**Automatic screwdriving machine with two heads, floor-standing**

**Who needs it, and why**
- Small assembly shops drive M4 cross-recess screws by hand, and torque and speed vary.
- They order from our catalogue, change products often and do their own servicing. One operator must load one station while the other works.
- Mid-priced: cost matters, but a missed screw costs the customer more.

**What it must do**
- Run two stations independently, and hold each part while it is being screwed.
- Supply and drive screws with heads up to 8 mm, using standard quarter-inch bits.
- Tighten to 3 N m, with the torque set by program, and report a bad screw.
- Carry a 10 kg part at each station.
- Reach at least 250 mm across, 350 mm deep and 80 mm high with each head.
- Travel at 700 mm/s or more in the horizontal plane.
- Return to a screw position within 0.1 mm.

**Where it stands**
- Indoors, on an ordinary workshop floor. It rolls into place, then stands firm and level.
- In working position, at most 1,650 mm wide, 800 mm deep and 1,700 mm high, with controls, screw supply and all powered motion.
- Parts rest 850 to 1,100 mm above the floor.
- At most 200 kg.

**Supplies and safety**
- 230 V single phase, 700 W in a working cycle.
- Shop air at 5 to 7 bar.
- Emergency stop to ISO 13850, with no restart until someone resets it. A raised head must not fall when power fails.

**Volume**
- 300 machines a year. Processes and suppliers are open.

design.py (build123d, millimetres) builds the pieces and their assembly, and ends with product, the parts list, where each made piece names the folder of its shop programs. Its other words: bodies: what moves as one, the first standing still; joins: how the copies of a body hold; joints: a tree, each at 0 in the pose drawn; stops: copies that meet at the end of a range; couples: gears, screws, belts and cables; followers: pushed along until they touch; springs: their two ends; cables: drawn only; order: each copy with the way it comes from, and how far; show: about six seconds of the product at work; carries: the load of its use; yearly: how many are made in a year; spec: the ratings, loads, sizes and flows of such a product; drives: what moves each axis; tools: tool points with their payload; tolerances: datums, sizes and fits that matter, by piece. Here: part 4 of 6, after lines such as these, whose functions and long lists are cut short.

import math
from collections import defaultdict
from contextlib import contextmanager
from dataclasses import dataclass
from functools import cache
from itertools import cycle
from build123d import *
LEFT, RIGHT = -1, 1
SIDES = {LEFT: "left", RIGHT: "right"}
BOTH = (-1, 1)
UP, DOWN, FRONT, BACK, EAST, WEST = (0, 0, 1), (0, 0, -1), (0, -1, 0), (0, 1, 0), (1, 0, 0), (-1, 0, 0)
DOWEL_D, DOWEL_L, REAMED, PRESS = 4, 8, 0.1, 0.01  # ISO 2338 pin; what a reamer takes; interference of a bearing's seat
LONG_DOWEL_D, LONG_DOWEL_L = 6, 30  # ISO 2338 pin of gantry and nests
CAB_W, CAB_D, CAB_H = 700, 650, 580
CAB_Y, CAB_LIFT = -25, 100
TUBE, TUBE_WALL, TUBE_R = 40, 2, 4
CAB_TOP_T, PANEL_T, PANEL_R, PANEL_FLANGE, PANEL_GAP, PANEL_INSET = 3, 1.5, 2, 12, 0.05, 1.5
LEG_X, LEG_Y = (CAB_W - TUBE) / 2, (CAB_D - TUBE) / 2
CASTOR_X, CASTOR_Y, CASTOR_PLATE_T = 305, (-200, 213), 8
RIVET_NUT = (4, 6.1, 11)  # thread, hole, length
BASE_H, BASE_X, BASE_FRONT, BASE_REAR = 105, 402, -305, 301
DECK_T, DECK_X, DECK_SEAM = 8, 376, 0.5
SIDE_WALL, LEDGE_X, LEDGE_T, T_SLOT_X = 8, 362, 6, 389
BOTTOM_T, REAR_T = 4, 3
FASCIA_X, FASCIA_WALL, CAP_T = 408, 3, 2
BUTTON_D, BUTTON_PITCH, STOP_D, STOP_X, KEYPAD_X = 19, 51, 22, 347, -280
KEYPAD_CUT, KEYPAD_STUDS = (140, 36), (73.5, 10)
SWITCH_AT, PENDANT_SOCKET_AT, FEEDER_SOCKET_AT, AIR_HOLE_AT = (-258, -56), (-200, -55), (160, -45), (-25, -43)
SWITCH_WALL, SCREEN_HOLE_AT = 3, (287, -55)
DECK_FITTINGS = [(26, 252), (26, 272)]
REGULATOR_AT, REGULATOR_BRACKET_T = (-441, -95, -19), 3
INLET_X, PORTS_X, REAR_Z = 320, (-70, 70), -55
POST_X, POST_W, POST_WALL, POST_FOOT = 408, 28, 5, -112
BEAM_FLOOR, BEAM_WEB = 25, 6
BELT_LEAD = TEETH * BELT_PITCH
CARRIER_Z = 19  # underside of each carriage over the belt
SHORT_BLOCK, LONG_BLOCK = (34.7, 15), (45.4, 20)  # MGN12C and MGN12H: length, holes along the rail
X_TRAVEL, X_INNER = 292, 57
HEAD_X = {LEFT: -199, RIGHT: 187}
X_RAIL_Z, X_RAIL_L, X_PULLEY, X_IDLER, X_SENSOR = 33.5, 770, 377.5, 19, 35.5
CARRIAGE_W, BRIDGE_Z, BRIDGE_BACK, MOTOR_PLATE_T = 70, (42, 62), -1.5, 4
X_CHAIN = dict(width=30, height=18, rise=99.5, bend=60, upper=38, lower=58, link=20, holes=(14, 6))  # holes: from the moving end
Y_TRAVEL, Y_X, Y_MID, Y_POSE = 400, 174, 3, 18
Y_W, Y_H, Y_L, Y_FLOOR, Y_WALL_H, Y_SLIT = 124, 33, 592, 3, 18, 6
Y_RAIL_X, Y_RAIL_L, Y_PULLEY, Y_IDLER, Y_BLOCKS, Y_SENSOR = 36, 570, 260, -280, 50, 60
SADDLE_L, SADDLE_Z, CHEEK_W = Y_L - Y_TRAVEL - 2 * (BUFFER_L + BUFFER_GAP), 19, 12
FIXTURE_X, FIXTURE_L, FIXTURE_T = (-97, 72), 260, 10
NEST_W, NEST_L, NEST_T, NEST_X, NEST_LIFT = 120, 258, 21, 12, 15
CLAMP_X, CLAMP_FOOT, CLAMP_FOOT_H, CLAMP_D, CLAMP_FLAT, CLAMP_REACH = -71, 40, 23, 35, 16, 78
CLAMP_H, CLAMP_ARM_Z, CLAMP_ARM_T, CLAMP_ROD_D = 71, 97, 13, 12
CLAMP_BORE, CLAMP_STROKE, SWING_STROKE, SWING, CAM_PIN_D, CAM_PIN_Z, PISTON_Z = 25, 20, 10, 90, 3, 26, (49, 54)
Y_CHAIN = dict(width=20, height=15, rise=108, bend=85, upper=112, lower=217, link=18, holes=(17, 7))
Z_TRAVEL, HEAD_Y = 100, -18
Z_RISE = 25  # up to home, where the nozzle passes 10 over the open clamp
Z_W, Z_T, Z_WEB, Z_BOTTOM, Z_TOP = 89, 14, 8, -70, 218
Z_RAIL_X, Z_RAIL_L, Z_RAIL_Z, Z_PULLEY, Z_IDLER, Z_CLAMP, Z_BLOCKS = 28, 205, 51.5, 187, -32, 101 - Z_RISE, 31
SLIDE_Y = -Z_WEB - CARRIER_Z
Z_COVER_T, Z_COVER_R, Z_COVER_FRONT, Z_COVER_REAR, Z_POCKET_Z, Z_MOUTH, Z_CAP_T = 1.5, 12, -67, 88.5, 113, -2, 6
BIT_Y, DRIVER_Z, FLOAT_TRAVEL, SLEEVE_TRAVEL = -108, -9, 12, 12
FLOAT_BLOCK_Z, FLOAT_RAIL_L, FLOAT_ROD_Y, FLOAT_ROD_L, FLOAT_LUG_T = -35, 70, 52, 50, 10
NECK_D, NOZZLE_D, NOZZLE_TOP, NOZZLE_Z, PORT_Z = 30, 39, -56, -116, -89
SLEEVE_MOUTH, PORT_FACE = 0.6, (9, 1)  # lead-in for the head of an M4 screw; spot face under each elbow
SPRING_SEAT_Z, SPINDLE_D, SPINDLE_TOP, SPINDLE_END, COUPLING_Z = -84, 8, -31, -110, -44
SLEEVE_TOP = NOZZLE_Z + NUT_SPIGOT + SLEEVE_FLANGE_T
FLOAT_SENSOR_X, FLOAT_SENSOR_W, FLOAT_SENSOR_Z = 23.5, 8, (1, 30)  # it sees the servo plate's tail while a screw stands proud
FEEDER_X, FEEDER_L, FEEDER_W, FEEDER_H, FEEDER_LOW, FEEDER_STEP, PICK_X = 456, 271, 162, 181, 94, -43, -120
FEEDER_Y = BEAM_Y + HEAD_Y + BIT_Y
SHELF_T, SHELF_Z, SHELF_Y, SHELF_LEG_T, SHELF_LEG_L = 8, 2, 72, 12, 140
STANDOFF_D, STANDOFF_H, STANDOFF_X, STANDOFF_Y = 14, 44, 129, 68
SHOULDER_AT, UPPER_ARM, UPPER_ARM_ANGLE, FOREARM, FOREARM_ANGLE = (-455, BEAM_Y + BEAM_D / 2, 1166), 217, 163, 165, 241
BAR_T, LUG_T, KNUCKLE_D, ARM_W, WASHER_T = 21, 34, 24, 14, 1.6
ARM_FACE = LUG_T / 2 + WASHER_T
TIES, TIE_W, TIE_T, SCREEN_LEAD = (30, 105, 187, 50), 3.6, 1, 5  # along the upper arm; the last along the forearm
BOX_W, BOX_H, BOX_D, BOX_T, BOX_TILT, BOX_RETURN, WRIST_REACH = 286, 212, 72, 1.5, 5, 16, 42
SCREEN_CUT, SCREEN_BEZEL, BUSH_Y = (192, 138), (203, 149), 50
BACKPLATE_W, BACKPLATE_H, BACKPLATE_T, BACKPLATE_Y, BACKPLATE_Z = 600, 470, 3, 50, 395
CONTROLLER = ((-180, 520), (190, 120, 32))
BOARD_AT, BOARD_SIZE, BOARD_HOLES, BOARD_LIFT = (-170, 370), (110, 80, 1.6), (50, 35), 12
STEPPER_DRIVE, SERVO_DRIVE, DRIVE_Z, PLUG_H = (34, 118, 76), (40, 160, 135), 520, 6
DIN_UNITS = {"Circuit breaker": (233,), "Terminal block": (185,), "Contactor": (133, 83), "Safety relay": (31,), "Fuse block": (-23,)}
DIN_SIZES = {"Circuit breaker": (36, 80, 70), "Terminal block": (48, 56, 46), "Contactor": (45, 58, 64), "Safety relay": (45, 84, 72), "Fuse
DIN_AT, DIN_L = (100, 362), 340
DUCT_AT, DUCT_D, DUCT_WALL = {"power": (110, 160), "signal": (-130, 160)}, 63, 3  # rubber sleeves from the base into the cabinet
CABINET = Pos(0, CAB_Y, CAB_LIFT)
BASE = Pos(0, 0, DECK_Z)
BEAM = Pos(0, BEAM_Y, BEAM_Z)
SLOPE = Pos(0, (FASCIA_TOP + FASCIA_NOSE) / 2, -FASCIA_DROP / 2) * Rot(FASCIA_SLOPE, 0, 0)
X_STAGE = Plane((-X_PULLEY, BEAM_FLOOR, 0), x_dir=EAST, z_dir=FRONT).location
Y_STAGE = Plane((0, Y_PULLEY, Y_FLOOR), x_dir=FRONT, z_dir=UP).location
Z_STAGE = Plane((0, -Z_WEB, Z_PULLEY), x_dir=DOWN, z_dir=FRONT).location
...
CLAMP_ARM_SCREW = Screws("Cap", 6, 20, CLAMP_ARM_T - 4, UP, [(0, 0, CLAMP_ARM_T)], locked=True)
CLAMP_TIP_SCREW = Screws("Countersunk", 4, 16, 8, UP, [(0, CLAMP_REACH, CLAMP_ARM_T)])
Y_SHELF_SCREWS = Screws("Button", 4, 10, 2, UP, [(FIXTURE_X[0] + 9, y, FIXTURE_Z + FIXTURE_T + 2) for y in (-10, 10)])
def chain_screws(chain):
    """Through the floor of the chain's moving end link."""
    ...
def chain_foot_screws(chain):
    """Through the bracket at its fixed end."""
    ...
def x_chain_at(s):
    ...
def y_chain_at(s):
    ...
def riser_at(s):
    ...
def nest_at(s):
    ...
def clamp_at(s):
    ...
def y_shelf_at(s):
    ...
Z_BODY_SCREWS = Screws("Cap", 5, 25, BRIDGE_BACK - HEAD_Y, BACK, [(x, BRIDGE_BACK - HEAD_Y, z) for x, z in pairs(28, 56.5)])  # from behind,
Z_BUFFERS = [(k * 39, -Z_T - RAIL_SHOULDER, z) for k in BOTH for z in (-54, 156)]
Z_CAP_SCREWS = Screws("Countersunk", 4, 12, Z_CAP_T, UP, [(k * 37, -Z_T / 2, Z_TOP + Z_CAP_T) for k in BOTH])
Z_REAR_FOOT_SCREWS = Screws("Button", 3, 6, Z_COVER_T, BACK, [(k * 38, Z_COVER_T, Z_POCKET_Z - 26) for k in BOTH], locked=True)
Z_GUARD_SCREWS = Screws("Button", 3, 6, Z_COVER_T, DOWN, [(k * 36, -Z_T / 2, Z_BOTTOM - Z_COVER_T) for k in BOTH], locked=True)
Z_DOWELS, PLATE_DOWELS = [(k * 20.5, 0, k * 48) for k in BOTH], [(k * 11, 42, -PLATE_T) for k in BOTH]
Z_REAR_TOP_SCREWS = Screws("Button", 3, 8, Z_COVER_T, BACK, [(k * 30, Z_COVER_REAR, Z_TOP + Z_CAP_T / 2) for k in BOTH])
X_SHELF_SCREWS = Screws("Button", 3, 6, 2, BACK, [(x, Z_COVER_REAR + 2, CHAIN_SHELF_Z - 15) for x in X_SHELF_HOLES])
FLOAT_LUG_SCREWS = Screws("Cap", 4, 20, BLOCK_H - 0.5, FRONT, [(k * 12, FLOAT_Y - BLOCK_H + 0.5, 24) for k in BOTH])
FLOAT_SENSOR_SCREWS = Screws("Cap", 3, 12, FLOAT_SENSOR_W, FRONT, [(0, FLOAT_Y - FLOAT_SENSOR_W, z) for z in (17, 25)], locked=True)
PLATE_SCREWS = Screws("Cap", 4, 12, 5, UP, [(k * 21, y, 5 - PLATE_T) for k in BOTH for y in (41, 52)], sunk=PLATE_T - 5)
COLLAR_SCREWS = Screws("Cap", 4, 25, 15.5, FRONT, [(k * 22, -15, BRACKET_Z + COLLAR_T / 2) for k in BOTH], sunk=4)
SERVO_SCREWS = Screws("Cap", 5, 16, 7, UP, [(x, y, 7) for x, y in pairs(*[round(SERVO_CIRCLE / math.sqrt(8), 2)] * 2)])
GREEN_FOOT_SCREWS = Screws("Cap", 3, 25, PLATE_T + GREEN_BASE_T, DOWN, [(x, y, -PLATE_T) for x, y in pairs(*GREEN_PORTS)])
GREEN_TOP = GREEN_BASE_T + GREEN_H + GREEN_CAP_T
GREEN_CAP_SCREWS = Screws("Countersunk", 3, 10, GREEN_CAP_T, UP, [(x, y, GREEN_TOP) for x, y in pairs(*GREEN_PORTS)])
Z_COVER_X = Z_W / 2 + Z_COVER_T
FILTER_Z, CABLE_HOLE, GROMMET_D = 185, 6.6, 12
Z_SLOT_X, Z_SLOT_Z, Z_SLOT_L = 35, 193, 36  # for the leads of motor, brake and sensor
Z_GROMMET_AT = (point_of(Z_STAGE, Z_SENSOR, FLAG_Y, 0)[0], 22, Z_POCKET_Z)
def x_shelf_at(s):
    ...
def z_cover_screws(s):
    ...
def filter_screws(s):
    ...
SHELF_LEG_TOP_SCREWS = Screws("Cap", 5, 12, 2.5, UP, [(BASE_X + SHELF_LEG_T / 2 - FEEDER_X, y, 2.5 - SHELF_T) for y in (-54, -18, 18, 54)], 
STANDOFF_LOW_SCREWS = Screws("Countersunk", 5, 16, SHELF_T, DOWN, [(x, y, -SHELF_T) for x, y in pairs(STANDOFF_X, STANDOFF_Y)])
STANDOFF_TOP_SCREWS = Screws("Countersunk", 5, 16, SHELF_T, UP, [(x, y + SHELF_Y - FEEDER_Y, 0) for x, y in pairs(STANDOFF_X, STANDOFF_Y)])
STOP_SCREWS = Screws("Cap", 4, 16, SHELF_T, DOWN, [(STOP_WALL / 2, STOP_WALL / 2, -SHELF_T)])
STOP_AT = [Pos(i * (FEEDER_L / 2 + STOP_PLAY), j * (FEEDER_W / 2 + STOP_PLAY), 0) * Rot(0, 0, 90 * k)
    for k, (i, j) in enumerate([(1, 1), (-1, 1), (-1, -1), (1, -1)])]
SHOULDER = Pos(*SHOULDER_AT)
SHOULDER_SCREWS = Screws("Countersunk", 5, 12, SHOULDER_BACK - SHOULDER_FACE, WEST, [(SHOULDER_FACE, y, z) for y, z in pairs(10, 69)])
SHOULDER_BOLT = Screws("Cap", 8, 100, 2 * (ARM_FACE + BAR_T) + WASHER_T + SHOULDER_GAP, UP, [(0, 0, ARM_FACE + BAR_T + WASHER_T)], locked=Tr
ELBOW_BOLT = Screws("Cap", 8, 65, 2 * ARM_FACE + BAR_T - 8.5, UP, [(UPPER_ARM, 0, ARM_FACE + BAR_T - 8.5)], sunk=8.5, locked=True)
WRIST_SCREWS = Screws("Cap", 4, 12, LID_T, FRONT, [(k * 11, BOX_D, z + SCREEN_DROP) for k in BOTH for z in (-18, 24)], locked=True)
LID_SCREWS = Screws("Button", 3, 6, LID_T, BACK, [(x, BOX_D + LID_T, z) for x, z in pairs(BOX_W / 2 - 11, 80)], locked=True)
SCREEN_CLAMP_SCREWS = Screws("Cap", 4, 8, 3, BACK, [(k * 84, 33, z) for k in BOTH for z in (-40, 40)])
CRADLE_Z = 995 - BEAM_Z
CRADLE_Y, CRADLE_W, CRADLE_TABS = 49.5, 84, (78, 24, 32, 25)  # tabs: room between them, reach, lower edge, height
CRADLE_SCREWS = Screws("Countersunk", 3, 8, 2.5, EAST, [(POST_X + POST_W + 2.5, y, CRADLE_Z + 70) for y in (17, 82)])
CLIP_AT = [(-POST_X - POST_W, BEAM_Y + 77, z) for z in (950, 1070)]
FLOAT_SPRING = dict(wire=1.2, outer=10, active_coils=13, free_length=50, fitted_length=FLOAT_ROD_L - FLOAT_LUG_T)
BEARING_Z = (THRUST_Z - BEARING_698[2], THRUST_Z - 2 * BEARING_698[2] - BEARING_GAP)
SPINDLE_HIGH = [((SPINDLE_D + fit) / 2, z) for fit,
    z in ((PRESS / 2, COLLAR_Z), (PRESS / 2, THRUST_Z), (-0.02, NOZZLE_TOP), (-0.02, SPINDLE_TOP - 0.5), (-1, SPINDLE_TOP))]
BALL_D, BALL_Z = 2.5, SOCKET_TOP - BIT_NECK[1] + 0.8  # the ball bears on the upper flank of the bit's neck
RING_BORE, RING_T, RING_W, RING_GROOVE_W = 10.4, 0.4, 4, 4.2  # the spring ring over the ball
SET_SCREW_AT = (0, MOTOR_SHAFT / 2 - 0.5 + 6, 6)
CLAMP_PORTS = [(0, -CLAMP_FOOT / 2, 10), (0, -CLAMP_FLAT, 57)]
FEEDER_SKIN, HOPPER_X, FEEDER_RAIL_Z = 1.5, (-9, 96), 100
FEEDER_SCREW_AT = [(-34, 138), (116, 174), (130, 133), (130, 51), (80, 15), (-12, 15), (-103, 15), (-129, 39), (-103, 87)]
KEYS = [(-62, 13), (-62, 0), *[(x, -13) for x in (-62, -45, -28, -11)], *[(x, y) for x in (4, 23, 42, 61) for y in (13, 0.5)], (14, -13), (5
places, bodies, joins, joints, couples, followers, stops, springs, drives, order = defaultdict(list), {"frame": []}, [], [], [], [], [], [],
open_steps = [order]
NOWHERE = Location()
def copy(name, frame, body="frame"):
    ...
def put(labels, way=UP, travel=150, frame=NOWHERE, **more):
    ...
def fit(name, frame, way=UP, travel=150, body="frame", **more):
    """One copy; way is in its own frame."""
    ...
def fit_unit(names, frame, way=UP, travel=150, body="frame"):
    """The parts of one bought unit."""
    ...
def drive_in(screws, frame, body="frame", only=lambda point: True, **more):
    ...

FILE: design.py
def press_dowels(into, frame, up, points, body="frame"):
    """A round pin locates; a diamond pin, with its lands across the line between the two, stops the turn."""
    line = Vector(points[-1]) - Vector(points[0]) if points[1:] else EAST
    seats = [frame * Plane(p, x_dir=line, z_dir=up).location * Pos(0, 0, -DOWEL_L / 2) for p in points]
    put(pins := [copy(name, at, body) for name, at in zip(("Dowel", "Diamond pin"), seats)], up, DOWEL_L, frame)
    joins.extend([pin, into, "press"] for pin in pins)


def drive_dowels(into, frame, up, points, depth, body="frame"):
    """Long dowels, each driven in until its tip lies depth under its point."""
    put(pins := [copy("Long dowel", frame * facing(p, up) * Pos(0, 0, -depth), body) for p in points], up, LONG_DOWEL_L + 10, frame)
    joins.extend([pin, into, "press"] for pin in pins)


def press_nuts(into, screws, wall, frame, body, path=None):
    """A self-clinching nut behind the sheet for each screw."""
    back = -Vector(screws.up)
    for p in screws.points:
        way_in = {"path": [way_of(frame, move) for move in path(p)]} if path else {}
        joins.append([fit("Clinch nut", frame * facing(Vector(p) + back * (screws.grip + wall), back), UP, 10, body, **way_in), into, "press"])


def fit_earth_tag(frame):
    """The toothed washer bites through to the metal."""
    fit("Toothed washer", frame, UP, 20)
    fit("Earth tag", frame * Pos(0, 0, 1), UP, 20)


def fit_earth_screw(frame, **more):
    fit_earth_tag(frame)
    drive_in(EARTH_SCREW, frame, **more)


def fit_earth_stud(into, frame, wall):
    joins.append([fit("Earth stud", frame * Pos(0, 0, -wall), DOWN, 20), into, "press"])
    fit_earth_tag(frame)
    fit("Nut M4", frame * Pos(0, 0, 2), UP, 20)


@contextmanager
def group(name, way=UP, travel=400, frame=NOWHERE):
    """Built aside, then put in as one."""
    open_steps.append([])
    yield
    order.append({"group": name, "steps": open_steps.pop()})
    put([f"@{name}"], way, travel, frame)


def joint(name, kind, on, frame, axis=UP, **more):
    joints.append({"name": name, "type": kind, "on": on, "moves": name, "at": point_of(frame, 0, 0, 0), "axis": way_of(frame, axis), **more})


def build_cabinet():
    upright, along_y = Rot(0, 90, 0), Rot(0, 0, 90)
    low, high = TUBE / 2, CAB_H - TUBE / 2
    legs = {}
    for s in BOTH:
        with group(f"{SIDES[s]} cabinet side", (s, 0, 0)):
            rails = [fit("Cabinet side rail", CABINET * Pos(s * LEG_X, 0, low) * along_y)]
            for y in CASTOR_Y:
                joins.append([fit("Castor plate", CABINET * Pos(s * CASTOR_X, y, -CASTOR_PLATE_T), DOWN), rails[0], "weld"])
            for k in BOTH:
                put([leg := copy("Cabinet leg", CABINET * Pos(s * LEG_X, k * LEG_Y, CAB_H / 2) * upright)], (0, k, 0))
                joins.extend([[fit("Foot plug", CABINET * Pos(s * LEG_X, k * LEG_Y, 0), DOWN), leg, "weld"], [leg, rails[0], "weld"]])
                legs[s, k] = leg
            top = fit("Cabinet top rail", CABINET * Pos(s * LEG_X, 0, high) * along_y)
            joins.extend([top, legs[s, k], "weld"] for k in BOTH)
            legs[s, 0] = top
        if s == LEFT:
            cross = {(k, z): fit(name, CABINET * Pos(0, k * LEG_Y, z), EAST)
                for k, name in ((-1, "Cabinet front rail"), (1, "Cabinet rear rail")) for z in (low, high)}
            floor = fit("Cabinet floor", CABINET * Pos(0, 0, TUBE), EAST, 700)
            joins.extend([floor, cross[k, low], "weld"] for k in BOTH)
    joins.extend([rail, legs[s, k], "weld"] for (k, _), rail in cross.items() for s in BOTH)
    panel = fit("Cabinet front panel", CABINET * Plane((0, PANEL_INSET - CAB_D / 2, CAB_H / 2), x_dir=EAST, z_dir=BACK).location, DOWN)
    joins.extend([panel, legs[s, -1], "weld"] for s in BOTH)
    for s in BOTH:
        panel = fit("Cabinet side panel", CABINET * Plane((s * CAB_W / 2, 0, CAB_H / 2), x_dir=BACK, z_dir=(-s, 0, 0)).location, DOWN)
        joins.extend([panel, legs[s, k], "weld"] for k in BOTH)
    uprights = {s: fit("Cabinet upright", at, WEST, 600) for s, at in UPRIGHT_AT.items()}
    joins.extend([tube, other, "weld"] for s, tube in uprights.items() for other in (floor, legs[s, 0]))
    top = fit("Cabinet top", CABINET * Pos(0, 0, CAB_H))
    joins.extend([top, rail, "weld"] for rail in (legs[LEFT, 0], legs[RIGHT, 0], cross[-1, high], cross[1, high]))
    for x, y, z in REAR_DOOR_SCREWS.points:
        joins.append([fit("Rivet nut", CABINET * facing((x, y - PANEL_T - RIVET_NUT[2], z), BACK), UP, 30), cross[1, z], "crimp"])
    for x, y, z in BACKPLATE_SCREWS.points:
        joins.append([fit("Rivet nut", facing((x, y - BACKPLATE_T - RIVET_NUT[2], z), BACK), UP, 30), uprights[LEFT if x < 0 else RIGHT], "crimp"])
    fit_earth_stud(floor, CABINET * Pos(0, 0, TUBE) * FLOOR_EARTH, PANEL_T)
    for x, y in [(s * CASTOR_X, y) for s in BOTH for y in CASTOR_Y]:
        fit_unit(["Castor fork", "Castor wheel"], at := CABINET * Pos(x, y, -CASTOR_PLATE_T), DOWN)
        drive_in(CASTOR_SCREWS, at)
    for k, (x, y) in enumerate(pairs(LEG_X, LEG_Y), 1):
        with group(f"foot {k}", DOWN, 150):
            fit_unit(["Foot pad", "Foot stem"], Pos(x, CAB_Y + y, 0))
            fit("Thin nut M16", CABINET * facing((x, y, 0), DOWN), DOWN)


def build_electrics():
    """With the door off, every unit can be set, reset and changed from the rear."""
    with group("mounting plate", BACK):
        plate = fit("Mounting plate", NOWHERE)
        put(posts := [copy("Board standoff", facing(p, BACK)) for p in BOARD_POSTS], FRONT, 30)
        joins.extend([post, plate, "press"] for post in posts)
        fit("Interface board", on_plate(*BOARD_AT) * Pos(0, 0, BOARD_LIFT - BACKPLATE_T))
        drive_in(BOARD_SCREWS, NOWHERE)
        for name, (at, size) in PLATE_UNITS:
            fit(name, on_plate(*at))
            drive_in(foot_screws(size), on_plate(*at))
        rail = fit("DIN rail", on_plate(*DIN_AT))
        drive_in(DIN_SCREWS, on_plate(*DIN_AT))
        joins.extend([fit(name, on_plate(x, DIN_AT[1])), rail, "snap"] for name, row in DIN_UNITS.items() for x in row)
        for at in PLATE_EARTHS:
            fit_earth_screw(at)
    drive_in(BACKPLATE_SCREWS, NOWHERE)
    with group("door", BACK):
        fit_earth_stud(fit("Cabinet door", CABINET), CABINET * DOOR_EARTH, PANEL_T)
        for at in FAN_AT:
            fit("Fan", CABINET * at, DOWN)
            drive_in(FAN_SCREWS, CABINET * at)
    drive_in(REAR_DOOR_SCREWS, CABINET)


def fit_dsub(port):
    fit("D-sub socket", port)
    put([copy("Jack post", port * Pos(*p)) for p in DSUB_SCREWS.points], UP, 20, port)


def build_base():
    fit("Left side rail", BASE)
    for bar in UPPER_BAR_AT + LOWER_BAR_AT:
        put([copy("Cross bar", BASE * bar)], EAST)
    fit("Right side rail", BASE, EAST)
    for bar in UPPER_BAR_AT + LOWER_BAR_AT:
        drive_in(BAR_SCREWS, BASE * bar)
    for s in BOTH:
        fit("Post pad", BASE * Pos((s - 1) * (BASE_X + POST_PAD_T / 2), 0, 0), (s, 0, 0))
        post = fit(f"{SIDES[s].title()} post", BEAM, (s, 0, 0))
        drive_dowels(post, BASE, (-s, 0, 0), post_dowels(s), LONG_DOWEL_L)
        drive_in(post_screws(s), BASE)
        fit("Fascia block", BASE * FASCIA_BLOCK_AT[s], FRONT)
        drive_in(FASCIA_BLOCK_SCREWS, BASE * FASCIA_BLOCK_AT[s])
        fit_unit(["Feeder socket", "Feeder plug"], BASE * on_side(s, FEEDER_SOCKET_AT))
        fit_earth_screw(BASE * RAIL_EARTHS[s], path=[(-60 * s, 0, 0), (0, 0, 100)])
    with group("bottom plate", DOWN):
        plate = fit("Bottom plate", BASE)
        joins.extend([fit("Cable sleeve", BASE * Pos(x, y, -BASE_H)), plate, "snap"] for x, y in DUCT_AT.values())
        for at in BOTTOM_EARTHS.values():
            fit_earth_screw(BASE * at)
    drive_in(BOTTOM_SCREWS, BASE)
    put([copy("Rubber mount", CABINET * Pos(x, y, CAB_H + CAB_TOP_T)) for x, y, _ in MOUNT_SCREWS.points], DOWN, 50)
    with group("rear panel", BACK):
        fit_earth_stud(fit("Rear panel", BASE), BASE * PANEL_EARTH, REAR_T)
        for name, (x, size) in AIR_UNITS:
            fit(name, BASE * inside_rear(x))
            drive_in(valve_screws(size), BASE * inside_rear(x))
        fit("Mains inlet", BASE * on_rear(INLET_X))
        drive_in(INLET_SCREWS, BASE * on_rear(INLET_X))
        for x in PORTS_X:
            fit_dsub(BASE * on_rear(x))
    drive_in(REAR_SCREWS, BASE)
    joins.append([fit("Mains switch", BASE * on_side(RIGHT, SWITCH_AT)), "Right side rail-1", "snap"])
    fit_dsub(port := BASE * on_side(RIGHT, PENDANT_SOCKET_AT))
    fit("Pendant plug", port)
    put([copy("Thumb screw", port * Pos(x, y, THUMB_SCREW_Z)) for x, y, _ in DSUB_SCREWS.points], UP, 60, port)
    for at in (AIR_HOLE_AT, SCREEN_HOLE_AT):
        joins.append([fit("Wall grommet", BASE * on_side(LEFT, at) * Pos(0, 0, -SIDE_WALL), UP, 30), "Left side rail-1", "snap"])
    with group("regulator", WEST):
        fit("Regulator bracket", BASE)
        fit_unit(["Regulator", "Regulator bowl", "Regulator gauge"], at := BASE * Pos(*REGULATOR_AT), DOWN)
        fit("Regulator nut", at * Pos(0, 0, REGULATOR_BRACKET_T))
    drive_in(REGULATOR_SCREWS, BASE)
    with group("fascia", FRONT):
        fit_earth_stud(fit("Fascia", BASE), BASE * FASCIA_EARTH, FASCIA_WALL)
        behind = Pos(0, 0, -FASCIA_WALL) * Rot(180, 0, 0)
        for k in range(-3, 4):
            fit_unit(["Button", "Green ring" if abs(k) == 3 else "Red ring"], at := BASE * SLOPE * Pos(k * BUTTON_PITCH, 0, 0))
            fit("Button nut", at * behind, UP, 30)
        fit_unit(["Stop button body", "Stop button"], at := BASE * SLOPE * Pos(STOP_X, 0, 0))
        fit("Stop button nut", at * behind, UP, 45)
        at = BASE * SLOPE * Pos(KEYPAD_X, 0, 0)
        put([copy("Keypad", at), copy("Keypad display", at), *[copy("Keypad key", at * Pos(x, y, 0)) for x, y in KEYS]], UP, 100, at)
        put([copy("Nut M3", at * Pos(x, y, 0) * behind) for x, y in pairs(*KEYPAD_STUDS)], DOWN, 15, at)
    for s in BOTH:
        fit("Fascia cap", BASE * Pos((s - 1) * (FASCIA_X + CAP_T / 2), 0, 0), (s, 0, 0))
        drive_in(fascia_screws(s), BASE)
        drive_in(FASCIA_TIE_SCREWS, BASE * FASCIA_BLOCK_AT[s])
    for s in BOTH:
        with group(f"{SIDES[s]} deck"):
            press_dowels(fit(f"{SIDES[s].title()} deck", BASE), y_module(s), UP, [Y_PIVOT])
            fit_earth_screw(BASE * DECK_EARTHS[s])
            put([copy("Deck fitting", BASE * facing((s * x, y, 0), UP)) for x, y in DECK_FITTINGS], UP, 30)
            under = [Plane((s * x, y, -DECK_T), x_dir=(s, 1, 0), z_dir=DOWN).location for x, y in DECK_FITTINGS]  # the needles point to the rear panel
            put([copy("Flow control", BASE * at) for at in under], DOWN, 30)
        drive_in(deck_screws(s), BASE)


def fit_motor(name, axis, stage, wall, on):
    """A stepper with its pulley, whose set screw bears on the shaft's flat."""
    rotor = f"{name} motor"
    put(motor := [copy(f"{axis} motor", at := stage * Pos(0, 0, -wall), on), copy(f"{axis} rotor", at, rotor)])
    pulley = fit("Pulley", stage, UP, 60, rotor)
    fit("Set screw with thread lock", stage * facing(SET_SCREW_AT, BACK), UP, 20, rotor)
    joint(rotor, "hinge", on, stage)
    return *motor, pulley


def fit_idler(name, stage, span, on):
    """It stays loose until the belt is round it, as the closed belt won't pass its flange."""
    at, wheel = stage * Pos(span, 0, 0), f"{name} idler"
    with group(wheel, UP, 80, at):
        idler = fit("Idler", at, body=wheel)
        for z, way in ((2, DOWN), (8, UP)):
            put(rings := [copy("Idler bearing outer", at * Pos(0, 0, z), wheel), copy("Idler bearing inner", at * Pos(0, 0, z), on)], way, 40, at)
            joins.append([rings[0], idler, "press"])
            if way == DOWN:
                fit("Shim ring 2", at, DOWN, 40, on)
                fit("Shim ring 1", at * Pos(0, 0, 7), UP, 40, on)
    joint(wheel, "hinge", on, at)
    return idler


def fit_sensor(stage, x, on):
    fit("Home sensor", at := stage * Pos(x, 0, 0), body=on)
    drive_in(SENSOR_SCREWS, at, on)

def fit_belt(name, axis, stage, carrier, axle, on):
    """Jaw and backing are clamped on the belt before the carriage covers them."""
    belt = fit(f"{axis} belt", stage, body=on, in_place="wound")
    drive_in(axle, stage, on)
    jaw = fit("Belt jaw", carrier, UP, 60, name)
    fit("Belt backing", carrier, UP, 60, name)
    drive_in(BACKING_SCREW, carrier, name)
    return belt, jaw


def fit_flag(carrier, body):
    fit("Home flag", carrier, DOWN, 40, body)
    drive_in(FLAG_SCREWS, carrier, body)


def fit_rail(name, length, rail, on, blocks, shift=0):
    """A rail with its blocks: (piece, frame, body). The blocks are run aside for the screws that lie under them."""
    put(unit := [copy(name, rail, on), *[copy(*each) for each in blocks]], UP, 100, rail)
    covered = lambda point: any(abs((rail.inverse() * at).position.X - point[0]) < LONG_BLOCK[0] / 2 + 2 for _, at, _ in blocks)
    drive_in(rail_screws(length), rail, on, lambda point: not (shift and covered(point)))
    if shift:
        drive_in(rail_screws(length), rail, on, covered, aside={label: way_of(rail, (shift, 0, 0)) for label in unit[1:]})


AXIS_RATINGS = {"X": (60, 105, 800), "Y": (100, 175, 800), "Z": (70, 105, 400)}  # N running, N peak, mm/s


def belt_axis(name, axis, stage, way, motor, idler, belt, jaw):
    """The clamped strand lies on the stage's +y side, so the pulley turns backward as the carriage runs along the stage's +x."""
    stator, rotor, pulley = motor
    sense = -Vector(way).dot(Vector(way_of(stage, EAST)))
    couples.append({"follows": f"{name} motor", "drive": name, "between": [jaw, pulley], "belt": belt, "ratio": round(sense * 360 / BELT_LEAD, 3)})
    couples.append({"follows": f"{name} idler", "drive": f"{name} motor", "between": [idler, pulley], "belt": belt})
    rated, peak, speed = AXIS_RATINGS[axis]
    drives.append({"joint": name, "by": [stator, rotor], "rated": rated, "peak": peak, "speed": speed, "brake": axis == "Z"})


def y_module(s):
    return BASE * Pos(s * Y_X, Y_MID, 0)


def y_table(s):
    return y_module(s) * Pos(0, Y_POSE, 0)


def build_y_axis(s):
    name, module, table = f"{SIDES[s]} Y", y_module(s), y_table(s)
    stage = module * Y_STAGE
    joint(name, "slide", "frame", table * Pos(0, 0, SADDLE_Z), BACK, range=[-Y_TRAVEL / 2 - Y_POSE, Y_TRAVEL / 2 - Y_POSE])
    with group(f"{name} module"):
        fit("Y body", module)
        with group(f"{name} motor", DOWN):
            motor = fit_motor(name, "Y", stage, Y_FLOOR, "frame")
        drive_in(motor_screws("Cap", 10, Y_FLOOR, locked=True), stage * Pos(0, 0, -Y_FLOOR))
        fit_sensor(stage, Y_SENSOR, "frame")
        for k, rail in enumerate(Y_RAILS):
            fit_rail("Y rail", Y_RAIL_L, module * rail, "frame", [("Short block", table * at, name) for at in Y_BLOCK_AT[2 * k:2 * k + 2]], 160)
        idler = fit_idler(name, stage, Y_SPAN, "frame")
        belt, jaw = fit_belt(name, "Y", stage, table * Y_CARRIER, idler_screw(Y_SPAN, 25), "frame")
        fit("Nut M5", stage * Pos(Y_SPAN, 0, -Y_FLOOR) * Rot(180, 0, 0), UP, 30)
        with group(f"{name} saddle"):
            fit("Y saddle", table, body=name)
            fit_flag(table * Y_CARRIER, name)
            for k, points in Y_BUFFERS.items():
                put([copy("Long buffer", table * facing(p, (0, k, 0)), name) for p in points], (0, k, 0), 40)
        for at in Y_BLOCK_AT:
            drive_in(block_screws(SHORT_BLOCK), table * at, name)
        drive_in(Y_JAW_SCREWS, table * Y_CARRIER, name)
    drive_in(Y_BODY_SCREWS, module)
    with group(f"{name} cover"):
        fit("Y cover", module)
        for end in Y_ENDS:
            fit("Y end plate", module * end, FRONT)
            drive_in(Y_LID_SCREWS, module * end)
    for end in Y_ENDS:
        drive_in(Y_END_SCREWS, module * end)
    belt_axis(name, "Y", stage, BACK, motor, idler, belt, jaw)


def clamp_port(s, k):
    """Both elbows point inboard: the lower one a little up, the upper one down."""
    return y_table(s) * clamp_at(s) * Plane(CLAMP_PORTS[k], x_dir=(0, 0, s), z_dir=FRONT).location * Rot(0, 0, s * (-25, 45)[k])


def build_fixture(s):
    name, table, pull, swing = f"{SIDES[s]} Y", y_table(s), f"{SIDES[s]} clamp", f"{SIDES[s]} clamp swing"
    top = fit("Table", table * Rot(0, 0, 90 - 90 * s), body=name)
    drive_in(TABLE_SCREWS, table, name)
    for at in riser_at(s):
        press_dowels(top, table * at, UP, [RISER_DOWEL], name)
        fit("Riser", table * at, body=name)
        drive_in(RISER_SCREW, table * at, name, path=[(0, 0, 14), (0, math.copysign(60, at.position.Y), 0)])
    plate = fit(f"{SIDES[s].title()} fixture plate", table, body=name)
    for at in riser_at(s):
        drive_in(RISER_TOP_SCREW, table * at, name)
    with group(f"{name} chain shelf"):
        press_nuts(fit("Y chain shelf", table * y_shelf_at(s), body=name), chain_screws(Y_CHAIN), 2, y_chain_at(s), name)
    drive_in(Y_SHELF_SCREWS, table * y_shelf_at(s), name)
    nest, clamp = table * nest_at(s), table * clamp_at(s)
    drive_dowels(plate, nest, UP, NEST_DOWELS, LONG_DOWEL_L - NEST_DOWEL_DEPTH, name)
    put([copy("Threaded insert", nest * Pos(x, y, -NEST_LIFT - FIXTURE_T), name) for x, y, _ in NEST_SCREWS.points])
    put([copy("Nest spacer", nest * Pos(x, y, -NEST_LIFT), name) for x, y in SPACERS])
    fit("Nest", nest, body=name)
    drive_in(NEST_SCREWS, nest, name)
    put(cylinder := [copy("Swing clamp", clamp, name), copy("Swing clamp piston", clamp, pull),
        copy("Swing clamp rod", clamp * Rot(0, 0, 45 - 45 * s), swing), copy("Swing clamp guide pin", clamp, name)])
    drive_in(CLAMP_SCREWS, clamp, name)
    for k, elbow in enumerate(("Metal elbow fitting", "Elbow fitting")):
        fit(elbow, clamp_port(s, k), UP, 30, name)
    with group(f"{pull} arm"):
        fit("Clamp arm", arm := clamp * Pos(0, 0, CLAMP_ARM_Z), body=swing)
        fit("Clamp tip", arm * Pos(0, CLAMP_REACH, 0), DOWN, 40, swing)
        drive_in(CLAMP_TIP_SCREW, arm, swing)
    drive_in(CLAMP_ARM_SCREW, arm, swing)
    joint(pull, "slide", name, clamp * Pos(0, 0, PISTON_Z[0]), DOWN, range=[0, CLAMP_STROKE], after={f"{SIDES[s]} Z": Z_RISE})  # it swings with the head at home
    joint(swing, "hinge", pull, clamp * Pos(0, 0, PISTON_Z[0]), (0, 0, -s), range=[0, SWING])
    followers.append({"joint": swing, "between": cylinder[2:], "pushed": True})
    drives.append({"joint": pull, "by": cylinder[:2], "rated": 189, "peak": 264, "speed": 80})  # at 5 and at 7 bar
    fit("Y chain bracket", y_chain_at(s), UP, 30)
    drive_in(chain_foot_screws(Y_CHAIN), y_chain_at(s))
    fit("Y drag chain", y_chain_at(s), WEST, 400, name)
    drive_in(chain_screws(Y_CHAIN), y_chain_at(s), name)


def x_carriage(s):
    return BEAM * Pos(HEAD_X[s], 0, 0) * HALF[s]


def head_at(s):
    return BEAM * Pos(HEAD_X[s], HEAD_Y, 0)


def build_beam():
    with group("beam"):
        fit("Beam", BEAM)
        for s in BOTH:
            name, stage = f"{SIDES[s]} X", BEAM * HALF[s] * X_STAGE
            near, far = s * X_INNER - HEAD_X[s], s * (X_INNER + X_TRAVEL) - HEAD_X[s]
            # Z goes home before a head travels
            joint(name, "slide", "frame", BEAM * Pos(HEAD_X[s], BEAM_FLOOR - CARRIER_Z, 0), EAST, range=sorted((near, far)), after={f"{SIDES[s]} Z": Z_RISE})
            with group(f"{name} motor", BACK, 120):
                motor = fit_motor(name, "X", stage, BEAM_WEB + MOTOR_PLATE_T, "frame")
                fit("X motor plate", stage, UP, 60)
                drive_in(motor_screws("Countersunk", 10, MOTOR_PLATE_T), stage * Pos(0, 0, -BEAM_WEB - MOTOR_PLATE_T))
            drive_in(MOTOR_PLATE_SCREWS, stage, path=[way_of(stage, (0, 0, -80))])
            fit_sensor(stage, X_SENSOR, "frame")
            idler = fit_idler(name, stage, X_SPAN, "frame")
            belt_axis(name, "X", stage, EAST, motor, idler, *fit_belt(name, "X", stage, x_carriage(s) * X_CARRIER, idler_screw(X_SPAN, 20), "frame"))
        for rail in X_RAILS:
            fit_rail("X rail", X_RAIL_L, BEAM * rail, "frame", [("Long block", BEAM * Pos(HEAD_X[s], 0, 0) * rail, f"{SIDES[s]} X") for s in BOTH], 60)
        for s in BOTH:
            name, carriage = f"{SIDES[s]} X", x_carriage(s)
            with group(f"{name} carriage", FRONT):
                press_dowels(fit("X carriage", carriage, body=name), head_at(s), FRONT, Z_DOWELS, name)
                fit_flag(carriage * X_CARRIER, name)
                for k, x in X_BUFFER_SEATS.items():
                    put([copy("Long buffer", carriage * facing((k * x, 0, j * X_BUFFER_Z), (k, 0, 0)), name) for j in BOTH], (k, 0, 0), 40, carriage)
            for rail in X_RAILS:
                drive_in(block_screws(LONG_BLOCK), carriage * rail, name)
            drive_in(JAW_SCREWS, carriage * X_CARRIER, name)
    for s in BOTH:
        drive_dowels("Beam-1", BEAM, (s, 0, 0), [beam_dowel(s)], BEAM_DOWEL_DEPTH)
        drive_in(beam_screws(s), BEAM)
        fit("Motor hatch", BEAM * HALF[s], BACK)
        drive_in(HATCH_SCREWS, BEAM * HALF[s])
    fit("Middle post", BEAM, FRONT)
    for s in BOTH:
        fit("Cover spacer", BEAM * HALF[-s], FRONT)
    fit("Beam cover", BEAM, FRONT)
    drive_in(MIDDLE_SCREWS, BEAM)
    for s in BOTH:
        drive_in(cover_screws(s), BEAM)
        fit(f"{SIDES[s].title()} end plate", BEAM, (s, 0, 0))
        drive_in(end_plate_screws(s), BEAM)
        fit("Post cap", BEAM * Pos((s - 1) * (POST_X + POST_W / 2), 0, 0))
        drive_in(post_cap_screws(s), BEAM)
    fit("Chain tray", BEAM)
    drive_in(TRAY_SCREWS, BEAM)
    for s in BOTH:
        fit("X chain bracket", x_chain_at(s))
        drive_in(chain_foot_screws(X_CHAIN), x_chain_at(s))


def nozzle_port(s, k):
    return head_at(s) * DRIVER * Plane((k * (NOZZLE_D / 2 - PORT_FACE[1]), 0, PORT_Z), x_dir=(0, k * 0.55, k * 0.85), z_dir=(k, 0, 0)).location


def filter_at(s):
    return head_at(s) * Plane((s * Z_COVER_X, 24, FILTER_Z), x_dir=(0, s, 0), z_dir=(s, 0, 0)).location


def y_fitting_at(s):
    return head_at(s) * DRIVER * Pos(s * 62 + 4, -144, 118) * Rot(0, s * 28, 0)


def build_z_axis(s):
    side, head = SIDES[s], head_at(s)
    on, name, stage, shelf = f"{side} X", f"{side} Z", head * Z_STAGE, head * x_shelf_at(s)
    # The whole stroke is free with the table forward; over nest, clamp and feeder the controller limits it
    joint(name, "slide", on, head * Pos(0, SLIDE_Y, Z_CLAMP), range=[Z_RISE - Z_TRAVEL, Z_RISE], after={f"{side} Y": -Y_TRAVEL / 2})
    fit("Z body", head, FRONT, body=on)
    for k in BOTH:
        drive_in(Z_BODY_SCREWS, head, on, lambda point: point[2] * k > 0, path=[(0, 30, 0), (0, 0, 15 * k), (0, 150, 0)])
    with group(f"{name} motor", BACK):
        motor = fit_motor(name, "Z", stage, Z_WEB, on)
    drive_in(motor_screws("Cap", 16, Z_WEB), stage * Pos(0, 0, -Z_WEB), on)
    fit_sensor(stage, Z_SENSOR, on)
    for k, rail in enumerate(Z_RAILS):
        fit_rail("Z rail", Z_RAIL_L, head * rail, on, [("Short block", head * at, name) for at in Z_BLOCK_AT[2 * k:2 * k + 2]], 70)
    put([copy("Short buffer", head * facing(p, FRONT), on) for p in Z_BUFFERS], FRONT, 40)
    idler = fit_idler(name, stage, Z_SPAN, on)
    belt_axis(name, "Z", stage, UP, motor, idler, *fit_belt(name, "Z", stage, head * Z_CARRIER, idler_screw(Z_SPAN, 20), on))
    with group(f"{name} slide", FRONT):
        fit("Z slide", head, body=name)
        fit_flag(head * Z_CARRIER, name)
    for at in Z_BLOCK_AT:
        drive_in(block_screws(SHORT_BLOCK), head * at, name)
    drive_in(JAW_SCREWS, head * Z_CARRIER, name)
    fit("Z guard", head, DOWN, 20, on)
    drive_in(Z_GUARD_SCREWS, head, on)
    with group(f"{name} rear plate", BACK):
        plate = fit("Z rear plate", head, body=on)
        joins.append([fit("Sheet grommet", head * Pos(*Z_GROMMET_AT), UP, 20, on), plate, "snap"])
        slot = Plane((s * Z_SLOT_X, Z_COVER_REAR - Z_COVER_T, Z_SLOT_Z), x_dir=EAST, z_dir=BACK).location
        joins.append([fit("Oval grommet", head * slot, UP, 20, on), plate, "snap"])
        press_nuts(plate, X_SHELF_SCREWS, Z_COVER_T, shelf, on)
    drive_in(Z_REAR_FOOT_SCREWS, head, on)
    fit("Z cap", head, body=on)
    drive_in(Z_CAP_SCREWS, head, on)
    drive_in(Z_REAR_TOP_SCREWS, head, on)
    with group(f"{on} chain shelf", BACK, 150):
        press_nuts(fit("X chain shelf", shelf, body=on), chain_screws(X_CHAIN), 2, x_chain_at(s), on)
    drive_in(X_SHELF_SCREWS, shelf, on)
    fit("X drag chain", x_chain_at(s), WEST, 100, on)
    drive_in(chain_screws(X_CHAIN), x_chain_at(s), on)


def build_driver(s):
    side, head = SIDES[s], head_at(s)
    at, slide, hung, spindle, sleeve = head * DRIVER, f"{side} Z", f"{side} float", f"{side} spindle", f"{side} nozzle"
    fit_rail("Float rail", FLOAT_RAIL_L, at * FLOAT_RAIL_AT, slide, [("Long block", at * FLOAT_BLOCK_AT, hung)], -35)
    with group(f"{side} driver bracket", FRONT):
        press_dowels(fit("Driver bracket", at, body=hung), at, UP, PLATE_DOWELS, hung)
        plate = fit("Servo plate", at, body=hung)
        drive_in(PLATE_SCREWS, at, hung)
    drive_in(block_screws(LONG_BLOCK), at * FLOAT_BLOCK_AT, hung)
    spring = fit("Float spring", at * Pos(0, FLOAT_ROD_Y, 0), FRONT, body=slide)
    lug = fit("Float lug", at, body=slide)
    drive_in(FLOAT_LUG_SCREWS, at, slide)
    fit("Float sensor", sensor := at * Pos(-s * FLOAT_SENSOR_X, 0, 0), FRONT, body=slide)
    drive_in(FLOAT_SENSOR_SCREWS, sensor, slide)
    rod = fit("Shoulder screw with thread lock", at * Pos(0, FLOAT_ROD_Y, 0), UP, 65, hung)
    joint(hung, "slide", slide, at * FLOAT_BLOCK_AT, WEST, range=[0, FLOAT_TRAVEL])
    stops.extend([{"joint": hung, "at": 0, "between": [rod, lug]}, {"joint": hung, "at": FLOAT_TRAVEL, "between": [plate, lug]}])
    springs.append({"copy": spring, "from": [hung, point_of(at, 0, FLOAT_ROD_Y, 0)], "to": [slide, point_of(at, 0, FLOAT_ROD_Y, FLOAT_SPRING["fitted_length"])]})
    fit("Z cover", head, FRONT, 200, f"{side} X")
    for k in BOTH:
        drive_in(z_cover_screws(k), head, f"{side} X")
    fit("Vacuum filter", filter_at(s), UP, 50, f"{side} X")
    drive_in(filter_screws(s), head, f"{side} X")
    with group(f"{side} servo", UP, 300):
        put(servo := [copy("Servo motor", at, hung), copy("Servo rotor", at, spindle)])
        coupling = fit("Coupling", at, DOWN, 40, spindle)
    drive_in(SERVO_SCREWS, at, hung)
    with group(f"{side} nozzle", DOWN, 45):
        body = fit("Nozzle body", at, body=hung)
        rings = []
        for z in BEARING_Z:
            put(pair := [copy(f"Spindle bearing {ring}", at * Pos(0, 0, z), owner) for ring, owner in (("outer", hung), ("inner", spindle))], DOWN, 70)
            rings.append(pair)
            if z == BEARING_Z[0]:
                put([copy("Outer bearing spacer", at * Pos(0, 0, z), hung), copy("Inner bearing spacer", at * Pos(0, 0, z), spindle)], DOWN, 70)
        joins.append([fit("Shaft seal", at * Pos(0, 0, SPRING_SEAT_Z), DOWN, 70, hung), body, "press"])
        with group(f"{side} spindle shaft", DOWN, 150):
            shaft = fit("Spindle", at, body=spindle)
            ball = fit("Bit ball", at * Pos(0, (RING_BORE - BALL_D) / 2, BALL_Z), BACK, 20, spindle)
            joins.append([fit("Bit ring", at * Pos(0, 0, BALL_Z), DOWN, 20, spindle), shaft, "snap"])  # the chamfer on the nose spreads it
        joins.extend(join for outer, inner in rings for join in ([outer, body, "press"], [inner, shaft, "press"]))
        spring = fit("Nozzle spring", at * Pos(0, 0, SLEEVE_TOP), DOWN, body=hung)
        tube = fit("Nozzle sleeve", at, DOWN, body=sleeve)
        nut = fit("Nozzle nut", at, DOWN, body=hung)
        joins.append([fit("Bit", at, DOWN, body=spindle), ball, "snap"])  # with the sleeve pushed back, a worn bit is pulled out by its tip
        for k in BOTH:
            fit("Elbow fitting", nozzle_port(s, k), UP, 30, hung)
    cap = fit("Nozzle clamp", at, FRONT, body=hung)
    drive_in(COLLAR_SCREWS, at, hung)
    joins.extend([[cap, body, "clamp"], [coupling, servo[1], "clamp"], [coupling, shaft, "clamp"]])
    joint(spindle, "hinge", hung, at)
    drives.append({"joint": spindle, "by": servo, "rated": 1.27, "peak": 3.8, "speed": 18000})
    joint(sleeve, "slide", hung, at * Pos(0, 0, NOZZLE_Z), range=[0, SLEEVE_TRAVEL])
    stops.extend([{"joint": sleeve, "at": 0, "between": [tube, nut]}, {"joint": sleeve, "at": SLEEVE_TRAVEL, "between": [tube, body]}])
    springs.append({"copy": spring, "from": [sleeve, point_of(at, 0, 0, SLEEVE_TOP)], "to": [hung, point_of(at, 0, 0, SPRING_SEAT_Z)]})
    fit("Servo cover base", at, UP, 300, hung)
    fit("Servo cover", at, UP, 300, hung)
    drive_in(GREEN_FOOT_SCREWS, at, hung)
    fit("Servo cover cap", at, body=hung)
    drive_in(GREEN_CAP_SCREWS, at, hung)
    fit_unit(["Servo socket", "Servo plug"], at * Pos(0, 0, GREEN_TOP), body=hung)
    fit("Y fitting", y_fitting_at(s), FRONT, body=hung)


def feeder_at(s):
    return BASE * Pos(s * FEEDER_X, FEEDER_Y, SHELF_Z + 2 * SHELF_T + STANDOFF_H) * Rot(0, 0, 90 - 90 * s)


def build_feeder(s):
    lower = BASE * Pos(s * FEEDER_X, SHELF_Y, SHELF_Z + SHELF_T) * Rot(0, 0, 90 - 90 * s)
    upper = BASE * Pos(s * FEEDER_X, FEEDER_Y, SHELF_Z + 2 * SHELF_T + STANDOFF_H)
    with group(f"{SIDES[s]} shelf", (s, 0, 0)):
        fit("Shelf leg", BASE * Pos(0, SHELF_Y, 0) * Rot(0, 0, 90 - 90 * s) * Pos(0, -SHELF_Y, 0))
        fit("Lower shelf", lower)
        drive_in(SHELF_LEG_TOP_SCREWS, lower)
        with group(f"{SIDES[s]} upper shelf"):
            shelf = fit("Upper shelf", upper)
            put([copy("Shelf standoff", lower * Pos(x, y, 0)) for x, y in pairs(STANDOFF_X, STANDOFF_Y)], DOWN)
            drive_in(STANDOFF_TOP_SCREWS, upper)
            for at in STOP_AT:
                fit("Feeder stop", upper * at)
                drive_in(STOP_SCREWS, upper * at)
        drive_in(STANDOFF_LOW_SCREWS, lower)
    drive_in(shelf_leg_screws(s), BASE)
    at = feeder_at(s)
    parts = [copy(f"Feeder {part}", at) for part in ("body", "lid", "rail", "disc", "brush", "counter", "digits", "switch")]
    for k in BOTH:
        parts.append(copy("Feeder side", at * Pos(0, k * (FEEDER_W - FEEDER_SKIN) / 2, 0)))
        parts += [copy("Feeder screw", at * facing((x, k * FEEDER_W / 2, z), (0, k, 0))) for x, z in FEEDER_SCREW_AT]
    put(parts, UP, 250)
    joins.append([parts[0], shelf, "rests"])


UPPER_ARM_AT = SHOULDER * Rot(0, 0, UPPER_ARM_ANGLE)
ELBOW = Pos(*point_of(UPPER_ARM_AT, UPPER_ARM, 0, 0))
FOREARM_AT = ELBOW * Rot(0, 0, FOREARM_ANGLE)
WRIST = Pos(*point_of(FOREARM_AT, FOREARM, 0, 0))
SCREEN = WRIST * TILT
BUSH_AT = SCREEN * facing((0, BUSH_Y, -BOX_H / 2), DOWN)
PENDANT_AT = BEAM * Pos(POST_X + POST_W + 4.5, CRADLE_Y, CRADLE_Z)
FERRITE_AT = Pos(480, -200, 706)


def build_screen():
    """Each hinge is set by a locked bolt that squeezes nylon washers."""
    lug = fit("Shoulder bracket", SHOULDER, WEST)
    drive_in(SHOULDER_SCREWS, SHOULDER)
    fit("Bottom arm bar", UPPER_ARM_AT, EAST, body="upper arm")
    washers = [fit("Nylon washer", SHOULDER * Pos(0, 0, z), FRONT, 40, "upper arm") for z in (LUG_T / 2, -ARM_FACE)]
    washers.append(fit("Nylon washer", ELBOW * Pos(0, 0, -ARM_FACE), body="upper arm"))
    forearm = fit("Forearm", FOREARM_AT, body="forearm")
    fit("Nylon washer", ELBOW * Pos(0, 0, LUG_T / 2), body="upper arm")
    fit("Top arm bar", UPPER_ARM_AT, EAST, body="upper arm")
    fit("Nylon washer", SHOULDER * Pos(0, 0, ARM_FACE + BAR_T), FRONT, 40, "upper arm")
    drive_in(SHOULDER_BOLT, SHOULDER)
    drive_in(ELBOW_BOLT, UPPER_ARM_AT, "upper arm")
    washers.append(fit("Nylon washer", WRIST * Pos(0, 0, LUG_T / 2), body="screen"))
    with group("screen", FRONT):
        press_nuts(box := fit("Screen box", SCREEN, body="screen"), LID_SCREWS, BOX_T, SCREEN, "screen", lambda p: [(0, -10, 0), (-p[0], 0, 0), (0, 100, 0)])
        joins.append([*fit_unit(["Touch panel", "Touch glass"], SCREEN, FRONT, body="screen"), "glue"])
        for half in HALF.values():
            fit("Panel clamp", SCREEN * half, BACK, body="screen")
        drive_in(SCREEN_CLAMP_SCREWS, SCREEN, "screen")
        joins.append([fit("Strain relief bush", BUSH_AT, UP, 30, "screen"), box, "snap"])
        with group("screen lid", BACK, 100, SCREEN):
            fit("Screen lid", SCREEN, body="screen")
            fit("Wrist bracket", WRIST, BACK, body="screen")
            drive_in(WRIST_SCREWS, SCREEN, "screen")
        drive_in(LID_SCREWS, SCREEN, "screen")
    drive_in(Screws("Cap", 8, 65, 0, UP, [(0, 0, ARM_FACE + 17)]), WRIST, "screen")
    fit("Nylon washer", WRIST * Pos(0, 0, -ARM_FACE), DOWN, 30, "screen")
    fit("Lock nut M8", WRIST * Pos(0, 0, -ARM_FACE) * Rot(180, 0, 0), UP, 30, "screen")
    for x in TIES[:-1]:
        joins.append([fit("Cable tie", UPPER_ARM_AT * Pos(x, 0, -ARM_FACE - BAR_T / 2), body="upper arm", in_place="tied"), "Bottom arm bar-1", "tie"])
    joins.append([fit("Long cable tie", FOREARM_AT * Pos(TIES[-1], 0, 0), body="forearm", in_place="tied"), forearm, "tie"])
    for at in CLIP_AT:
        joins.append([fit("Cable clip", Plane(at, x_dir=FRONT, z_dir=WEST).location, UP, 30), "Left post-1", "glue"])
    joint("upper arm", "hinge", "frame", SHOULDER, range=[-83.5, 2], holds_by=[washers[0], lug])
    joint("forearm", "hinge", "upper arm", ELBOW, range=[-216, 1.5], holds_by=[washers[2], forearm])
    joint("screen", "hinge", "forearm", WRIST, range=[-132, 3.5], holds_by=[washers[3], forearm])
    cradle = fit("Pendant cradle", BEAM, EAST)
    drive_in(CRADLE_SCREWS, BEAM)
    joins.append([fit_unit(["Pendant", "Pendant glass"], PENDANT_AT, UP, 300)[0], cradle, "rests"])
    fit("Ferrite", FERRITE_AT, EAST)


build_cabinet()
with group("base"):
    build_base()

for side in BOTH:
    drive_in(MOUNT_SCREWS, CABINET, only=lambda point: point[0] * side > 0, path=[(0, 0, -70), (-side * 80, 0, 0), (0, CAB_D + 50, 0)])
build_electrics()
for side in BOTH:
    build_y_axis(side)
    build_fixture(side)
build_beam()
for side in BOTH:
    build_z_axis(side)
    build_driver(side)
for side in BOTH:
    build_feeder(side)
build_screen()


# ---------------------------------------------------------------- cables and air
#
# 230 V 10 A: inlet with fuse and filter - two-pole switch - breaker - terminal block - logic supply and the servo drives' control stages,
#   and through two contactors in series to the motor supply and both servo drives (2.8 A, 8.4 A peak). A cycle takes 700 W; all at their ratings, 7 A.
# Earth: the mains' core has its own screw on the bottom plate. Wires bond both side rails, both decks, fascia, rear panel and mounting plate,
#   and from there cabinet, door and the terminal block, which earths supplies, drives and servo motors.
# 48 V 12.5 A: motor supply - fuse block - one 5 A fuse and one pair of 1 mm2 for each stepper drive (80 V at most). The chopper holds the rail under 56 V.
# 24 V 4.5 A: logic supply - interface board (fuse 5 A) - controller, safety relay, fans; through the controller to feeders, screen and sensors.
# Stop: both break contacts of the stop button - safety relay. At once it tells the controller, which brakes all axes and ends its program,
#   and takes the 24 V from Z brakes, valves and dump valve, which lets the air out. After 0.3 s it drops both contactors, and so all eight drives.
#   It closes again only when a Reset button is pressed and let go, with both contactors seen open; the axes then home, and wait for Start.
# Stepper drives: step, direction, enable and alarm in one cable each from the controller; one four-core cable of 0.75 mm2 to each motor.
# Servo drives: speed and torque limit from the controller; torque reached, alarm and encoder count back to it, in one cable each.
#   One hybrid cable to each spindle: three phases and earth of 0.5 mm2, and the encoder's two pairs.
# A screw is good if the torque is reached within its count of turns and the float sensor sees the driver down again.
# Home and float sensors, vacuum switches, feeders, buttons, keypad, pendant and screen: to the controller's inputs.
# Z brakes, dump valve, and the valves of both clamps and both ejectors: from the interface board.
# Air, 5 bar: regulator - dump valve - manifold - ejectors - filters - nozzles, and manifold - flow controls - deck fittings - clamps.
#   Each flow control throttles the air that leaves its side of a clamp, and so sets the clamp's speed.

cables = []
BLACK_LEAD, GREY_LEAD, RED_LEAD, EARTH_LEAD, CLEAR_TUBE, BLUE_TUBE = "black rubber", "grey plastic", "#c0281e plastic", "#9ab82a plastic", "clear", "#3a78d0 plastic"
BEND = 3.4  # diameters


def on(body, frame, *points):
    return [(body, Vector(point_of(frame, *p))) for p in points]


def base(*points):
    return on("frame", BASE, *points)


def laid(d, corners):
    """Straight runs, with an arc at each corner."""
    ways = [(b - a).normalized() for (_, a), (_, b) in zip(corners, corners[1:])]
    through = [(*corners[0], ways[0])]
    for (body, corner), a, b in zip(corners[1:], ways, ways[1:]):
        half = math.radians(a.get_angle(b)) / 2
        if half < 0.01:
            through.append((body, corner, a))
            continue
        leg, bulge = BEND * d * math.tan(half), BEND * d * (1 / math.cos(half) - 1)
        through += [(body, corner - a * leg, a), (body, corner + (b - a).normalized() * bulge, (a + b).normalized()), (body, corner + b * leg, b)]
    return [*through, (*corners[-1], ways[-1])]


def hung(start, points, end):
    """A free loop from one point and direction to another."""
    chain = [start[1], *[p for _, p in points], end[1]]
    ways = [(b - a).normalized() for a, b in zip(chain, chain[1:])]
    return [(body, p, (a + b).normalized()) for (body, p), a, b in zip(points, ways, ways[1:])]


def cable(d, finish, *parts):
    """Runs and free loops in turn."""
    runs = [laid(d, corners) for corners in parts[::2]]
    through = runs[0]
    for loop, run in zip(parts[1::2], runs[1:]):
        through += hung(through[-1], loop, run[0]) + run
    kept = [a for a, b in zip(through, through[1:]) if (a[1] - b[1]).length > 1] + through[-1:]
    cables.append({"d": d, "finish": finish, "through": [[body, [round(v, 2) for v in p], [round(v, 3) for v in way]] for body, p, way in kept]})


# Terminals and lanes in the cabinet
BOARD_PLUGS = {"supply": (36, 30), "controller": (-17, -30), "logic": (20, -30), "fans": (36, -30), "valves": (-27, 30), "brakes": (8, 30),
    "stop": (24, 10), "dump": (23, 30)}
CONTROLLER_PINS = {row: [block_x + x for block_x in (-60, 0, 60) for x in range(-21, 22, 6)] for row in BOTH}
DUCT_LANES = {duct: [(DUCT_AT[duct][0] + i * pitch, DUCT_AT[duct][1] + j * pitch) for j in range(-4, 5) for i in range(-4, 5) if math.hypot(i, j) * pitch < 23]
    for duct, pitch in (("power", 9), ("signal", 6))}
LAYERS, TRUNK_Z, GATHER_Z = cycle(range(2, 36, 6)), cycle((-68, -63, -58, -53, -48)), (606, 648)


def terminal(at, x, y, z):
    return Vector(point_of(on_plate(*at), x, y, z))


def supply_terminal(unit, x):
    return terminal(unit[0], x, unit[1][1] / 2 - 7, 18)


def drive_terminal(axis, s, y):
    at, size = DRIVES[axis, s]
    return terminal(at, 0, y, size[2] + PLUG_H)


def din_terminal(name, row, x, k=0):
    return terminal((DIN_UNITS[name][k], DIN_AT[1]), x, row * (DIN_SIZES[name][1] / 2 - 6), DIN_SIZES[name][2] - 16)


def board_plug(name, dx=0):
    return terminal(BOARD_AT, BOARD_PLUGS[name][0] + dx, BOARD_PLUGS[name][1], BOARD_LIFT - BACKPLATE_T + BOARD_SIZE[2])


def controller_pin(row):
    """The next free one: the machine's inputs along the top, the cabinet's own along the bottom."""
    at, (_, width, height) = CONTROLLER
    return terminal(at, CONTROLLER_PINS[row].pop(0), row * (width / 2 - 8), height + PLUG_H)


def layer(d, *ends):
    """The next plane in front of the units for a cable's run."""
    return max(BACKPLATE_Y + STEPPER_DRIVE[2], *[end.Y for end in ends]) + BEND * d + next(LAYERS)


def link(d, finish, a, b):
    """From terminal to terminal on the mounting plate."""
    y = layer(d, a, b)
    elbow = [(b.X, y, a.Z)] * (min(abs(a.X - b.X), abs(a.Z - b.Z)) > 2 * BEND * d)
    cable(d, finish, on("frame", NOWHERE, a, (a.X, y, a.Z), *elbow, (b.X, y, b.Z), b))


def up_duct(duct, d, start, z, y=None):
    """From a terminal up the next free lane of a sleeve, to a height in the base."""
    y, lane = y or layer(d, start), DUCT_LANES[duct].pop(0)
    return on("frame", NOWHERE, start, (start.X, y, start.Z), (start.X, y, GATHER_Z[0]), (*lane, GATHER_Z[1])) + base((*lane, z))


def from_controller(d, z=None):
    return up_duct("signal", d, controller_pin(1), z or next(TRUNK_Z))


def tag(frame, side=0):
    """From an earth tag straight out."""
    return on("frame", frame, (-11, 1.5 * side, 1), (-11, 1.5 * side, 24))


def wire_earth():
    bond = lambda *corners: cable(2.5, EARTH_LEAD, sum(corners, []))
    bottom = {name: BASE * at for name, at in BOTTOM_EARTHS.items()}
    inlet, (x, y, _) = BASE_REAR + REAR_T - 50, point_of(BOTTOM_EARTHS["mains"], -11, 0, 0)
    bond(base((INLET_X - 4, inlet, -66), (INLET_X - 4, 241, -66), (INLET_X - 4, 241, -90), (x, y, -90), (x, y, 1 - BASE_H)))
    bond(tag(bottom["rear"], 1), tag(BASE * PANEL_EARTH)[::-1])
    bond(tag(bottom["front"]), base((245, -230, -66), (250, -292, -66)), tag(BASE * FASCIA_EARTH)[::-1])
    for s in BOTH:
        bond(tag(bottom[s], 1), tag(BASE * RAIL_EARTHS[s])[::-1])
        bond(tag(bottom[s], -1), tag(BASE * DECK_EARTHS[s])[::-1])
    feed, units, frame = (tag(at)[0][1] for at in PLATE_EARTHS)
    bond(up_duct("power", 2.5, feed, -70), base((269, 200, -70), (269, 245, -70)), tag(bottom["rear"], -1)[::-1])
    link(2.5, EARTH_LEAD, units, din_terminal("Terminal block", -1, 19))
    bond(tag(PLATE_EARTHS[2], -1), tag(CABINET * Pos(0, 0, TUBE) * FLOOR_EARTH)[::-1])
    bond(tag(PLATE_EARTHS[2], 1), on("frame", NOWHERE, (frame.X + 190, 200, 170)), tag(CABINET * DOOR_EARTH)[::-1])
